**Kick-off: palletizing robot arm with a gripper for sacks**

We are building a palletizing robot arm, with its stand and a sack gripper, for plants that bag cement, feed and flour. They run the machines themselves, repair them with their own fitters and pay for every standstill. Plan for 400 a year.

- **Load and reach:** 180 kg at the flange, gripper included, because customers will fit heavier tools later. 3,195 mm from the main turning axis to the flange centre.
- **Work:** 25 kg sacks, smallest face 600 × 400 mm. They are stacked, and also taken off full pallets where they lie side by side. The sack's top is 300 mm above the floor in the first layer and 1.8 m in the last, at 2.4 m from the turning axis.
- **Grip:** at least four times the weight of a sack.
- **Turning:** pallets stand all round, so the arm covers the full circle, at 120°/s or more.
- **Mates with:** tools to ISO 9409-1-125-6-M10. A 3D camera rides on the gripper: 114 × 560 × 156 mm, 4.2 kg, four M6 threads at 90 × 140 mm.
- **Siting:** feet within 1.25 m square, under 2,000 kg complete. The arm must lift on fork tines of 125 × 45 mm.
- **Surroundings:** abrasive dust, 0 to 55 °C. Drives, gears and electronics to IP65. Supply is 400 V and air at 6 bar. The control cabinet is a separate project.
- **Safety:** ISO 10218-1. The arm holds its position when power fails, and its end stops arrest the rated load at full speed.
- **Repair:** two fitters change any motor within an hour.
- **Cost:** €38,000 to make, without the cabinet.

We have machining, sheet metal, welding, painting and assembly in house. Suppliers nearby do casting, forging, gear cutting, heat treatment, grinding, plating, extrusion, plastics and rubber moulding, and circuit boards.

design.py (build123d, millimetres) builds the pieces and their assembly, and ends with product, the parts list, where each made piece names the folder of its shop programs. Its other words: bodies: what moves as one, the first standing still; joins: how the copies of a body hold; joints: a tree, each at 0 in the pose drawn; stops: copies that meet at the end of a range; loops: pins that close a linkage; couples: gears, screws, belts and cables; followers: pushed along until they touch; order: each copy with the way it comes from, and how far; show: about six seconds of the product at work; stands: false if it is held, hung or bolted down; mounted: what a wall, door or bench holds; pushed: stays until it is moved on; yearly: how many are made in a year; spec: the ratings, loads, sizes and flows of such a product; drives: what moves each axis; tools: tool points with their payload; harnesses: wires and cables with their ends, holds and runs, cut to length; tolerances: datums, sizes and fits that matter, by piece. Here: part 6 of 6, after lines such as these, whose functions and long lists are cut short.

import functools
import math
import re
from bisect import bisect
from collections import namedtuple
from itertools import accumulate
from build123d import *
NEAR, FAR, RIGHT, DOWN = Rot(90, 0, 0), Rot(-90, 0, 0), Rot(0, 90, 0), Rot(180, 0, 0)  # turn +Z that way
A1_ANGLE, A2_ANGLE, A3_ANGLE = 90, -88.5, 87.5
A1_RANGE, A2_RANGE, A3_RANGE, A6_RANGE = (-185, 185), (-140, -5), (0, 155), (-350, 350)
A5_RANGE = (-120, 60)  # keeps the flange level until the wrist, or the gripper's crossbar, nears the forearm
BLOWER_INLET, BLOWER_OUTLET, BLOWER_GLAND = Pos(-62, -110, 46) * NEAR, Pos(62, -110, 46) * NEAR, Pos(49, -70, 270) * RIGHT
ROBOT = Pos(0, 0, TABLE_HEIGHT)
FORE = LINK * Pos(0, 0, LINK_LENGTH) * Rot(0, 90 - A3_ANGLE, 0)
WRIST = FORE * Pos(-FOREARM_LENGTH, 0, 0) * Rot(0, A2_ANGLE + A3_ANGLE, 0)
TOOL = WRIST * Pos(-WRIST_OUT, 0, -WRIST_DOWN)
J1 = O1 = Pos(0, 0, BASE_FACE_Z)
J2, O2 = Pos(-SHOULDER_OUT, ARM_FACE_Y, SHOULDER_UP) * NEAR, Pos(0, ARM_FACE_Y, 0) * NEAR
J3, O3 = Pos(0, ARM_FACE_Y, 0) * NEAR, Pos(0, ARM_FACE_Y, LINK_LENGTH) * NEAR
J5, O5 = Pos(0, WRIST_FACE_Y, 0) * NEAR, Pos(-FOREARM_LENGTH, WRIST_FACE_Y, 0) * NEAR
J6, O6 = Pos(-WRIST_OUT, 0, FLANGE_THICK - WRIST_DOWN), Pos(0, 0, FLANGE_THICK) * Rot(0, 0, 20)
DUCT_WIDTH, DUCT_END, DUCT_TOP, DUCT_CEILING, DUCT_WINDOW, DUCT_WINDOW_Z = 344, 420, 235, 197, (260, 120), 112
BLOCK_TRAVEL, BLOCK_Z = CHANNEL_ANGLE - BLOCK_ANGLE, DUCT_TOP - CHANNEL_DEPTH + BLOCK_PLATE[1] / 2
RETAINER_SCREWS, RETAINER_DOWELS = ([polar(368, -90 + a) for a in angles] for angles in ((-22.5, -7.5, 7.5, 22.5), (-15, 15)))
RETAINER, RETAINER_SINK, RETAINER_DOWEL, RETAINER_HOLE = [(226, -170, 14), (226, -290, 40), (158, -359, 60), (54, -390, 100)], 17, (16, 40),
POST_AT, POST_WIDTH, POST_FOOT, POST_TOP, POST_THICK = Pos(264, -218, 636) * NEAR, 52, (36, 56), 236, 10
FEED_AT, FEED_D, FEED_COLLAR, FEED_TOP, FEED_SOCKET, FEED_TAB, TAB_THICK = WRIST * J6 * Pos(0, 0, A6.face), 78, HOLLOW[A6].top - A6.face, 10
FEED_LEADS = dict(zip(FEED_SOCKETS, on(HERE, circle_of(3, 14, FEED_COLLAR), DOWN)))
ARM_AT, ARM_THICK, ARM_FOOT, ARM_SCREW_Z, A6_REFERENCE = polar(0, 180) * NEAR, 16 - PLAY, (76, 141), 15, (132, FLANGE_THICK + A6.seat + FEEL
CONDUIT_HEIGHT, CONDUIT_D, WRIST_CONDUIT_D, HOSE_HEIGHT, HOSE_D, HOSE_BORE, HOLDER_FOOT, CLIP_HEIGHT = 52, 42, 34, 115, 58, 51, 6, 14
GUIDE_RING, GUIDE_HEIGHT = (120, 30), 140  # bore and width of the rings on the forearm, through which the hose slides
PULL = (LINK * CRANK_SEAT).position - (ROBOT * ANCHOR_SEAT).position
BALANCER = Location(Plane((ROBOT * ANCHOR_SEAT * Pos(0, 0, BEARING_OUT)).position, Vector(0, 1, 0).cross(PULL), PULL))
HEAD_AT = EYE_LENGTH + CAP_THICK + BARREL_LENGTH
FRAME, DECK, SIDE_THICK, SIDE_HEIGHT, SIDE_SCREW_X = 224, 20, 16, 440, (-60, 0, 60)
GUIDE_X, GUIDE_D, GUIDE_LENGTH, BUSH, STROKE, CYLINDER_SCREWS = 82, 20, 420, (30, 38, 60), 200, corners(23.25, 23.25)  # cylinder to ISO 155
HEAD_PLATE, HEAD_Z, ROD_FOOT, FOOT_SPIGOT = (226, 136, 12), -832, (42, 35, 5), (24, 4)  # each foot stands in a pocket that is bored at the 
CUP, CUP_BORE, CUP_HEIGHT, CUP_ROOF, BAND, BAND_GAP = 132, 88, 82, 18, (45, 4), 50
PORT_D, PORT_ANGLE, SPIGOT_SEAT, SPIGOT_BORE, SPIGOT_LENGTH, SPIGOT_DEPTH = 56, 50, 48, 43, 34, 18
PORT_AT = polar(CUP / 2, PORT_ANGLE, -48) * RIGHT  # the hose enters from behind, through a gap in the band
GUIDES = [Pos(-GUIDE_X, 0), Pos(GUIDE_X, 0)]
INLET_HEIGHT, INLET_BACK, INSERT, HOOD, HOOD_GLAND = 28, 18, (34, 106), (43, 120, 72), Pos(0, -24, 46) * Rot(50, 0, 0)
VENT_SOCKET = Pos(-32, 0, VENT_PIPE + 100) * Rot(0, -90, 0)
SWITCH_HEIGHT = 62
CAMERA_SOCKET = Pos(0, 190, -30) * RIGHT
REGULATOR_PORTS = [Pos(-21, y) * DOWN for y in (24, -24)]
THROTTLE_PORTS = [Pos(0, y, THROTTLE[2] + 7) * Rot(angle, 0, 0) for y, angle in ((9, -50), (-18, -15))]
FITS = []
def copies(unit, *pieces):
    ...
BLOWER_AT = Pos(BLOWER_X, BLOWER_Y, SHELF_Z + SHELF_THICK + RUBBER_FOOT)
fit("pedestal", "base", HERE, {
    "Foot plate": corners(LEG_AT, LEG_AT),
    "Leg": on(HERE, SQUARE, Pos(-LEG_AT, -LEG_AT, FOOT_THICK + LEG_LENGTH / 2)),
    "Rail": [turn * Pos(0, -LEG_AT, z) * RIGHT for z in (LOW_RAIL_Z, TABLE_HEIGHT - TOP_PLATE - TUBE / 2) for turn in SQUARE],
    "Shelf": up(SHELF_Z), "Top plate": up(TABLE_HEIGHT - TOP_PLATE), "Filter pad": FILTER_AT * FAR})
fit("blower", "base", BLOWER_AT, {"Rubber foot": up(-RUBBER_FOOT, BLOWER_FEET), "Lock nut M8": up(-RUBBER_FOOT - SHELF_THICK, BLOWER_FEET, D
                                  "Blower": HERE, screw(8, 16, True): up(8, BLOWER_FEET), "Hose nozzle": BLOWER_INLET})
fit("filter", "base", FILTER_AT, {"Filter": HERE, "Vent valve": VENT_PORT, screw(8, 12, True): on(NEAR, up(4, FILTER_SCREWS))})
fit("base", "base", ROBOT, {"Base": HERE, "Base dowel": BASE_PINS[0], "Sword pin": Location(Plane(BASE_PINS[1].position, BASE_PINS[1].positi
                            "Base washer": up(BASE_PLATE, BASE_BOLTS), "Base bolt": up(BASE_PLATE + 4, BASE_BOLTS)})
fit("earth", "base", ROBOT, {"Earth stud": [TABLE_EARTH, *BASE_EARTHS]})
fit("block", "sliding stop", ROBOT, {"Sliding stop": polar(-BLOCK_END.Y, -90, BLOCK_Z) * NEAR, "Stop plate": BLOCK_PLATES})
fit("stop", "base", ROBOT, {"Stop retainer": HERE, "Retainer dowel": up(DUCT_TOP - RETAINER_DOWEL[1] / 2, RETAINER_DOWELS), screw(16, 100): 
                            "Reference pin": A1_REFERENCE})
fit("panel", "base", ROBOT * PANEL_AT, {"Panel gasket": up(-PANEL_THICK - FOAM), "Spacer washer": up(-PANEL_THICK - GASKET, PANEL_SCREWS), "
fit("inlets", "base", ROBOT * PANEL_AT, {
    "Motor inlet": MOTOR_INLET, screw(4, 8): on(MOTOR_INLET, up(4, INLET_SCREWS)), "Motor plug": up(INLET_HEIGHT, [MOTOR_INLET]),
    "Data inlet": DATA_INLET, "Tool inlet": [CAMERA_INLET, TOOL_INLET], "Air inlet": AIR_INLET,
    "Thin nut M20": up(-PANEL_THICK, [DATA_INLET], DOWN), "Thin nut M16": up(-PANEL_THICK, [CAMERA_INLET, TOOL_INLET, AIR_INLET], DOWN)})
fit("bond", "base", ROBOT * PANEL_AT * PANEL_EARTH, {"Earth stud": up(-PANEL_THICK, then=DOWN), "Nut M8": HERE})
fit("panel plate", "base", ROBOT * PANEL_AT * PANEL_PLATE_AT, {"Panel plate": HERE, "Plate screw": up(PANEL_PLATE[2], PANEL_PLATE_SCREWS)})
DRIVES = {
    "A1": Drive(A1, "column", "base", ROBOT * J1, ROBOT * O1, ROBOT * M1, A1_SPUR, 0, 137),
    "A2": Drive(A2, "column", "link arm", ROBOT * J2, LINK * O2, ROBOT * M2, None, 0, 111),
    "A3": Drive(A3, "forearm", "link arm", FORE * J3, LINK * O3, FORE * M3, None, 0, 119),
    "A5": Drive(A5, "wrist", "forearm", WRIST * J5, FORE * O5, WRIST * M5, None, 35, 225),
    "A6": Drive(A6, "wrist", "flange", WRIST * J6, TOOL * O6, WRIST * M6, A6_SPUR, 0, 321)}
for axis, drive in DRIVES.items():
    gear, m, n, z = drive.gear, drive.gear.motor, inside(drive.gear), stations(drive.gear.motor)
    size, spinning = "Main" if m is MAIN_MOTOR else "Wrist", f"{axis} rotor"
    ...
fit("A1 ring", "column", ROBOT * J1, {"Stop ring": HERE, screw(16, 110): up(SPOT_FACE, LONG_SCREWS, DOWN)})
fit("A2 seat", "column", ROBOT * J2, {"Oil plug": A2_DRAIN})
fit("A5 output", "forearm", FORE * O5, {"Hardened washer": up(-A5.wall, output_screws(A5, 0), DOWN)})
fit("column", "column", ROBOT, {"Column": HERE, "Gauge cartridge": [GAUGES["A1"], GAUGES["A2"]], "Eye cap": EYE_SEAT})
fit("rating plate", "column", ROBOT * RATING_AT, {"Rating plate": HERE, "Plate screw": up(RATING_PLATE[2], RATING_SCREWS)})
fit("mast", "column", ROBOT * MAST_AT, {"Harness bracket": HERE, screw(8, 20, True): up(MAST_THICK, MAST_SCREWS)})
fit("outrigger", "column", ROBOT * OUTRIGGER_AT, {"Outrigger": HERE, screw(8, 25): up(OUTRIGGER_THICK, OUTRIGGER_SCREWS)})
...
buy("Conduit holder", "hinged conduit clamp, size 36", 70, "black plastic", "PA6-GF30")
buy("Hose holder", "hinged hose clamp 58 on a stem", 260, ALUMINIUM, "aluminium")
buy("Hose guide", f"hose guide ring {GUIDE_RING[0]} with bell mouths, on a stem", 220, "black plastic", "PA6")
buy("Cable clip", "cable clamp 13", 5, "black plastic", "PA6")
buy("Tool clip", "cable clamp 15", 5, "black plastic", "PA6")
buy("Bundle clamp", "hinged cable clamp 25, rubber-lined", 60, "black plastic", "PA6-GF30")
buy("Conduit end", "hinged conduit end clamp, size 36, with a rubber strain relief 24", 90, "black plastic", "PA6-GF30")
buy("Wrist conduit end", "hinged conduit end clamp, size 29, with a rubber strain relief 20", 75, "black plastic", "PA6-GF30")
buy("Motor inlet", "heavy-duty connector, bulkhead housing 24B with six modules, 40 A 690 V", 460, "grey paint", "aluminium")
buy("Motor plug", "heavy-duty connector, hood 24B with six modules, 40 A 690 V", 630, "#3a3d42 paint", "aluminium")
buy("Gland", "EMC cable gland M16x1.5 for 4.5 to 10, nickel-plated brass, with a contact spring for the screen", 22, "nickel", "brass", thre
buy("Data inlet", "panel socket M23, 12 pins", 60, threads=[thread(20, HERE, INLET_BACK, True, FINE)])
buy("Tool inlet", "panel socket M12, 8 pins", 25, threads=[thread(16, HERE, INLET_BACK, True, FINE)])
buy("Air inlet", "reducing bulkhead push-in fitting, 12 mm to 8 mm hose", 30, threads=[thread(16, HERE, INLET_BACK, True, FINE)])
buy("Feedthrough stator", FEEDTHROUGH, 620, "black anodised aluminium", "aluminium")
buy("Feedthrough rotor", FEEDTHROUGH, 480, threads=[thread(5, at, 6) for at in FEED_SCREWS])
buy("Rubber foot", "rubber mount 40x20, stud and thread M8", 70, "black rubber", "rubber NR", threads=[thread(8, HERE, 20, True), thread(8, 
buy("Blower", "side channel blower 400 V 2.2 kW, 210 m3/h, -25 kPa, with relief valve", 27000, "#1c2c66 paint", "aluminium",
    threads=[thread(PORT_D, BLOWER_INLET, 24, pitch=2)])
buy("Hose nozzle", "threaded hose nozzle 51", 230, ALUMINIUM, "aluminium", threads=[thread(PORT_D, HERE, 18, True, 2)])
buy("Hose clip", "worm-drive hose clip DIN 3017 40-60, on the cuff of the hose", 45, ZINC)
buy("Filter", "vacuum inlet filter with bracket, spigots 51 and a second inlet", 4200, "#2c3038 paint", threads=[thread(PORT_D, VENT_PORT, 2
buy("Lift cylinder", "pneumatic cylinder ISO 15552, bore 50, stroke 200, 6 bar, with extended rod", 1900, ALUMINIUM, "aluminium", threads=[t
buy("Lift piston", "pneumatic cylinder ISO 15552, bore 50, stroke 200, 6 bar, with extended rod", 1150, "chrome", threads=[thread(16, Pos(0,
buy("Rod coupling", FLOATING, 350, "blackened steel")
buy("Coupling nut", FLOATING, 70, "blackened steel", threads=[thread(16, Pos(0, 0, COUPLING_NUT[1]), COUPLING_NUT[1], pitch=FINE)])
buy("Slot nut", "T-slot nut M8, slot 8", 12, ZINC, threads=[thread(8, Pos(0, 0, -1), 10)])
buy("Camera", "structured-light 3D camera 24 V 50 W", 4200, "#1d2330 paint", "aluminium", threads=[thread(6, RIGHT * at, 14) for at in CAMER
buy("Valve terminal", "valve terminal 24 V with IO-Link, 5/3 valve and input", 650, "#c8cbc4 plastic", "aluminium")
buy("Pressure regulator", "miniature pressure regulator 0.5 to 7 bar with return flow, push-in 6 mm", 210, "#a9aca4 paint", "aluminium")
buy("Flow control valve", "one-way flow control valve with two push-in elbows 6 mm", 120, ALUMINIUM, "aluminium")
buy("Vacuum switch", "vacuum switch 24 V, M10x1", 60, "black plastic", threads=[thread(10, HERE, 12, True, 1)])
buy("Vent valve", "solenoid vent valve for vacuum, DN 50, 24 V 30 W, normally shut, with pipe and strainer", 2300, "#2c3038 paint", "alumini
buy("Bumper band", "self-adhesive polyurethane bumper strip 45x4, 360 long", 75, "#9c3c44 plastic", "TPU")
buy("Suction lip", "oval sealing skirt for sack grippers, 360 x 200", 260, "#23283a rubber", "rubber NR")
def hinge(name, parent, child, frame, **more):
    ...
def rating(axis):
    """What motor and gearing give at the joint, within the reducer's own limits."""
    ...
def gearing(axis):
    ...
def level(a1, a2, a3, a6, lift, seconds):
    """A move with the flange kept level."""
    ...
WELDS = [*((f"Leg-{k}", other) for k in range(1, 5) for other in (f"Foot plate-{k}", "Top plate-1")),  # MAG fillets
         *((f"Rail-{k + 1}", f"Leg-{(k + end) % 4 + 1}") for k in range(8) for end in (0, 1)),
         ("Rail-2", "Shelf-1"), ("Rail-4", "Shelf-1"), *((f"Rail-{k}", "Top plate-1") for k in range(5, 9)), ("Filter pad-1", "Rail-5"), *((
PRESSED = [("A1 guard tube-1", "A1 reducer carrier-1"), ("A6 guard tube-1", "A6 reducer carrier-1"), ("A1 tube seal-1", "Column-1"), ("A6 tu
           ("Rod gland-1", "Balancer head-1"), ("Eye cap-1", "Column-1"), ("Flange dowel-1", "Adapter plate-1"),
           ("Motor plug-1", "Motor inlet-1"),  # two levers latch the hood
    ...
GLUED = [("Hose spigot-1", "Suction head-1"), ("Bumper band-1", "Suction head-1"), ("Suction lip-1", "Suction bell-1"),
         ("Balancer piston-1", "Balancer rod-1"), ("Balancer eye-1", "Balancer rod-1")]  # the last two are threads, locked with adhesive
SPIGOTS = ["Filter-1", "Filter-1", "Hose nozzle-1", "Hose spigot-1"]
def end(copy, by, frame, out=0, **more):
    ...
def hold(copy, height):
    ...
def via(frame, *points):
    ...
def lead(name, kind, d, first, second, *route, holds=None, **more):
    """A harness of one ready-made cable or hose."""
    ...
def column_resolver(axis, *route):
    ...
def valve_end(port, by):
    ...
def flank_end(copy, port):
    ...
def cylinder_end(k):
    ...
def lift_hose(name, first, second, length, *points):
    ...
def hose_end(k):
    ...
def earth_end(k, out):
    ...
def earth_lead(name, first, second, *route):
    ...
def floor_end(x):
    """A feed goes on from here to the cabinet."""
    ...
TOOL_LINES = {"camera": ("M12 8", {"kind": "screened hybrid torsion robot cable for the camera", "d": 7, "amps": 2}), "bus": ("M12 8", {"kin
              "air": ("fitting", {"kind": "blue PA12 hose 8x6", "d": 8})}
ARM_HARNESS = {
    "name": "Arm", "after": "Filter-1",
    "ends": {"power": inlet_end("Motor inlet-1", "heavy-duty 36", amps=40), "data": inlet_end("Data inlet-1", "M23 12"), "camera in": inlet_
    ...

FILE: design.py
TOOL_HARNESS = {  # it turns with the gripper, and is not twisted
    "name": "Gripper", "after": "Filter-1",
    "ends": {**{f"{line} out": end("Feedthrough rotor-1", "lead", FEED_AT * FEED_LEADS[line]) for line in TOOL_LINES},
             "camera": end("Camera-1", "M12 8", CAMERA_AT * CAMERA_SOCKET, 12), "bus": valve_end("bus", "M12 8"), "air": valve_end("air", "fitting")},
    "holds": {"tool": {**hold("Tool clip-1", CLIP_HEIGHT), "along": BELOW}, "hollow": {"at": spot(FEED_AT, z=-70), "along": BELOW}},
    "runs": [*([f"{line} out", 89, "hollow"] for line in TOOL_LINES), {"via": ["hollow", 415, *via(TOOL, (0, 0, -10), (40, -30, -110)), "tool"], "cover": "braid"},
             ["tool", 435, *via(TOOL, (120, -60, -330), (165, -110, -280), (70, -136, -200)), "bus"],
             ["tool", 415, *via(TOOL, (120, -70, -320), (155, -115, -260), (75, -136, -170)), "air"],
             ["tool", 720, *via(TOOL, (110, -40, -330), (160, 80, -270), (90, 180, -120)), "camera"]],
    "cables": [{**cable, "from": f"{line} out", "to": line} for line, (_, cable) in TOOL_LINES.items()]}
SUCTION_HOSE = f"white ribbed PU hose {HOSE_D}x{HOSE_BORE}"
# One hose runs from the filter to the suction head. Each loop is its length and its way; the long ones take up the turns of A1 and A6.
# It slides and turns in the rings on the forearm, so that elbow, wrist and lift share one free length
OVER_POST = Pos(spot(ROBOT * POST_AT, 0, POST_TOP, 2)) * Rot(0, 0, 100) * Rot(0, -30, 0)
COLUMN_LOOP = [2500, [-320, -870, 1110], [-230, -980, 830], [20, -840, 680], [210, -630, 840], [280, -510, 1140], [300, -440, 1460], [290, -370, 1790]]
TAIL_LOOP = [1100, *via(ROBOT, (250, -100, 920), (285, 40, 900), (350, 200, 850), (410, 400, 700), (300, 480, 580))]
SHOULDER_LOOP = [1470, *via(ROBOT, (-130, 520, 560), (-290, 570, 760), (-330, 480, 1200))]
ARM_LOOPS = [4050, *via(FORE, (60, 410, -50), (40, 400, 240), (-130, 370, 330), (-340, 310, 160)), *(spot(at, x, 0, GUIDE_HEIGHT) for _, at in HOSE_GUIDES for x in (-60, 60)),
             *via(TOOL, (320, 320, 170), (170, 620, 60), (150, 820, -250), (150, 780, -650), (140, 510, -880), (160, 190, -880))]
BLOWER_LOOP = [1400, [20, -605, 940], [120, -600, 895], [190, -600, 795], [220, -610, 650], [200, -620, 500], [140, -605, 370], [50, -545, 295], [-30, -430, 340], [-75, -300, 420]]
HARNESSES = [
    ARM_HARNESS, TOOL_HARNESS,
    column_resolver("A1", 585, *via(ROBOT, (155, 85, 585), (215, 80, 560), (290, 70, 610), (345, 10, 690), (395, -70, 690))),
    column_resolver("A2", 960, *via(ROBOT, (-205, -215, 685), (-135, -150, 650), (-80, -70, 640), (-20, -55, 680), (80, -138, 690), (280, -135, 680), (380, -90, 660))),
    lead("Suction hose", SUCTION_HOSE, HOSE_D, hose_end(1), hose_end(4), *COLUMN_LOOP, "post", *TAIL_LOOP, "h1", *SHOULDER_LOOP, "h2", *ARM_LOOPS,
         holds={"post": {"tie": "Hose post-1", "at": spot(OVER_POST, z=HOSE_D / 2 + 1), "along": way(OVER_POST, 1, 0, 0)},
                **{f"h{k + 1}": hold(f"Hose holder-{k + 1}", HOSE_HEIGHT) for k in range(len(HOSE_HOLDERS))}}),
    lead("Blower hose", SUCTION_HOSE, HOSE_D, hose_end(2), hose_end(3), *BLOWER_LOOP),
    lift_hose("Regulator hose", valve_end("down", "fitting"), flank_end("Pressure regulator-1", REGULATOR_PORTS[0]), 445, (100, -135, -150), (135, -95, -200), (70, -55, -270), (-30, -75, -292)),
    lift_hose("Lift hose, down", flank_end("Pressure regulator-1", REGULATOR_PORTS[1]), cylinder_end(1), 410, (0, -65, -335), (95, -40, -290), (125, -25, -210)),
    lift_hose("Flow control hose", valve_end("up", "fitting"), flank_end("Flow control valve-1", THROTTLE_PORTS[0]), 255, (120, -130, -160), (185, -110, -225)),
    lift_hose("Lift hose, up", flank_end("Flow control valve-1", THROTTLE_PORTS[1]), cylinder_end(0), 365, (215, -90, -315), (215, -45, -300), (120, -40, -320), (55, -42, -365)),
    lead("Vacuum switch cable", "sensor robot cable", 4.5, valve_end("switch", "M8 4"), end("Vacuum switch-1", "M8 4", PLACE["Vacuum switch-1"], SWITCH_HEIGHT),
         675, *via(TOOL, (-10, -130, -300), (45, -135, -500), (20, -80, -650)), amps=0.05),
    lead("Vent valve feed", "control cable", 5, end("Vent valve-1", "M12 4", PLACE["Vent valve-1"] * VENT_SOCKET, 12), floor_end(25), 935, [-70, -260, 865], [70, -400, 770], [100, -515, 640], [80, -530, 500], amps=1.3),
    lead("Blower feed", "4x1.5 motor cable 600 V", 10, end("Blower-1", "lead", BLOWER_AT * BLOWER_GLAND, 26), floor_end(10), 920, [125, -150, 680], [110, -290, 700], [65, -430, 700], [50, -520, 620], [55, -545, 450],
         cores=[[net, str(k + 1), str(k + 1), colour, 4.6 * (net != "PE")] for k, (net, colour) in enumerate((("L1", "brown"), ("L2", "black"), ("L3", "grey"), ("PE", "green-yellow")))]),
    lead("Camera feed", "screened hybrid cable", 7, end("Tool inlet-1", "M12 8", PLACE["Tool inlet-1"], INLET_HEIGHT), floor_end(-5), 1085, [-15, -560, 1170], [50, -525, 950], [70, -525, 700], amps=2),
    lead("Valve feed", "IO-Link cable", 5.5, end("Tool inlet-2", "M12 8", PLACE["Tool inlet-2"], INLET_HEIGHT), floor_end(-18), 1040, [-20, -540, 1140], [40, -520, 950], [58, -520, 700], amps=0.8),
    earth_lead("Earth feed", earth_end(3, FRONT), floor_end(112), 1070, [198, -450, 1140], [185, -530, 1060], [190, -525, 760], [170, -535, 500]),
    earth_lead("Earth strap", earth_end(2, FRONT), earth_end(1, BEHIND), 170, [274, -395, 1150]),
    lead("Motor feed", "screened multi-core motor cable", 24, end("Motor inlet-1", "heavy-duty", PLACE["Motor plug-1"] * HOOD_GLAND, HOOD[2], drawn="Motor plug-1", amps=40),
         floor_end(50), 960, [60, -570, 1060], [115, -540, 750]),
    lead("Data feed", "screened data cable", 9, end("Data inlet-1", "M23 12", PLACE["Data inlet-1"], INLET_HEIGHT), floor_end(75), 1065, [85, -590, 1130], [120, -530, 850], amps=0.2),
    lead("Air feed", "blue PU hose 12x8", 12, end("Air inlet-1", "fitting", PLACE["Air inlet-1"], INLET_HEIGHT), floor_end(95), 1075, [145, -535, 1150], [175, -530, 760], [150, -540, 500])]

product = {
    "name": "Five-axis palletizing robot arm with suction gripper, on a pedestal",
    "yearly": 400,
    "pieces": PIECES,

    "bodies": {body: [name for f in FITS if f.body == body for name in f.names] for body in dict.fromkeys(f.body for f in FITS)},
    "joins": [*([*pair, "weld"] for pair in WELDS), *([*pair, "press"] for pair in PRESSED), *([*pair, "glue"] for pair in GLUED),
              *([clip, spigot, "clamp"] for clip, spigot in zip(copies("hose ends"), SPIGOTS))],
    "joints": [
        hinge("A1", "base", "column", ROBOT * J1, range=[end - A1_ANGLE for end in A1_RANGE]),
        hinge("A2", "column", "link arm", ROBOT * J2, range=[end - A2_ANGLE for end in A2_RANGE]),
        hinge("A3", "link arm", "forearm", FORE * J3, range=[end - A3_ANGLE for end in A3_RANGE]),
        hinge("A5", "forearm", "wrist", WRIST * J5, range=list(A5_RANGE)),
        hinge("A6", "wrist", "flange", WRIST * J6, range=list(A6_RANGE)),
        {"name": "lift", "type": "slide", "on": "flange", "moves": "suction head", "at": spot(CYLINDER_AT), "axis": ABOVE, "range": [0, STROKE]},
        *(hinge(f"{axis} rotor", drive.housing, f"{axis} rotor", drive.motor) for axis, drive in DRIVES.items()),
        *(hinge(f"{axis} input", drive.housing, f"{axis} input", drive.case * Pos(0, 0, drive.gear.top)) for axis, drive in DRIVES.items() if drive.spur),
        hinge("balancer swing", "column", "balancer", BALANCER * FAR, range=[-16, 16]),  # it has no stop: the crank swings it 15 each way
        {"name": "balancer stroke", "type": "slide", "on": "balancer", "moves": "balancer rod", "at": spot(BALANCER, z=HEAD_AT), "axis": ALONG, "range": [-6, 229]},
        hinge("sliding stop", "base", "sliding stop", ROBOT * J1, range=[-BLOCK_TRAVEL, BLOCK_TRAVEL])],
    "stops": [{"joint": "sliding stop", "at": side * BLOCK_TRAVEL, "between": [name, "Base-1"]} for side, name in zip((-1, 1), copies("block", "Stop"))],
    "followers": [{"joint": "sliding stop", "between": [name, "Stop ring-1"], "pushed": True} for name in copies("block", "Stop")],
    "loops": [{"between": ["balancer rod", "link arm"], "at": spot(BALANCER, z=PULL.length), "axis": BEHIND}],
    "couples": [couple for axis in DRIVES for couple in gearing(axis)],
    "drives": [*({"joint": axis, "by": copies(f"{axis} motor", "Main motor stator", "Wrist motor stator", "Main motor rotor", "Wrist motor rotor"), **rating(axis), "speed": drive.speed, "brake": True}
                 for axis, drive in DRIVES.items()),
               {"joint": "lift", "by": ["Lift cylinder-1", "Lift piston-1"], "rated": 990, "peak": 990, "speed": 400}],
    "tools": [{"on": "Tool flange-1", "at": spot(TOOL), "payload_kg": 180}],  # of the arm, gripper included; at 0.25 bar the suction lip holds 1,500 N, six times a sack of 25 kg
    "tolerances": {"Reference arm": {"datums": [[ARM_FOOT[0] + 2, ARM_SCREW_Z, -ARM_THICK / 2], [ARM_FOOT[0], ARM_SCREW_Z + 8, 0]],
                                     "features": [{"at": [ARM_FOOT[0] + 2, ARM_SCREW_Z, ARM_THICK / 2], "place": 0.03}]},
                   **{piece: {"features": [{"at": spot(at, z=z), "d": d, "size": "H7", "position": 0.03} for at in GUIDES]}
                      for piece, z, d in (("Guide plate", DECK / 2, BUSH[0]), ("Head plate", HEAD_PLATE[2] - 3, FOOT_SPIGOT[0]))},
                   **{piece: {"features": [{"at": spot(at, z=DUCT_TOP + z), "d": d, "size": "H7", "position": 0.03} for at in RETAINER_DOWELS]}
                      for piece, z, d in (("Stop retainer", 10, RETAINER_HOLE), ("Base", -10, RETAINER_DOWEL[0]))}},
    "harnesses": HARNESSES,
    "order": ORDER,
    "show": [level(0, 35, 22, 0, 0, 1.3), level(0, 35, 22, 0, STROKE, 0.6), level(0, 5, 10, 0, STROKE, 0.8), level(-150, 10, 10, 90, STROKE, 1.4),
             level(-150, 50, 5, 90, 0, 1.0), level(0, 0, 0, 0, 0, 1.6)],
    "stands": False,
    "mounted": copies("pedestal", "Foot"),
    # Mass: 1,090 kg for the arm; pedestal, blower, hoses and gripper are estimated at 640 kg
    # IP65 is that of motors, gear chambers, plugs and electronics box; the hollows of the castings are open and drain
    "spec": {"grams": 1730000, "volts": 400, "ip": 65, "celsius": [0, 55], "ambient": 55, "mates": [["Tool flange-1", "PCD 125"]],
             "loads": [{"in": "Balancer barrel-1", "bar": 250}],  # as its relief valve allows; a quick move to full reach at 55 C gives 221
             "flows": [{"of": "air", "bar": 0.25, "in": spot(HEAD_FRAME, z=-CUP_HEIGHT), "out": spot(HEAD_FRAME * PORT_AT, z=SPIGOT_LENGTH - 5)}]},
}
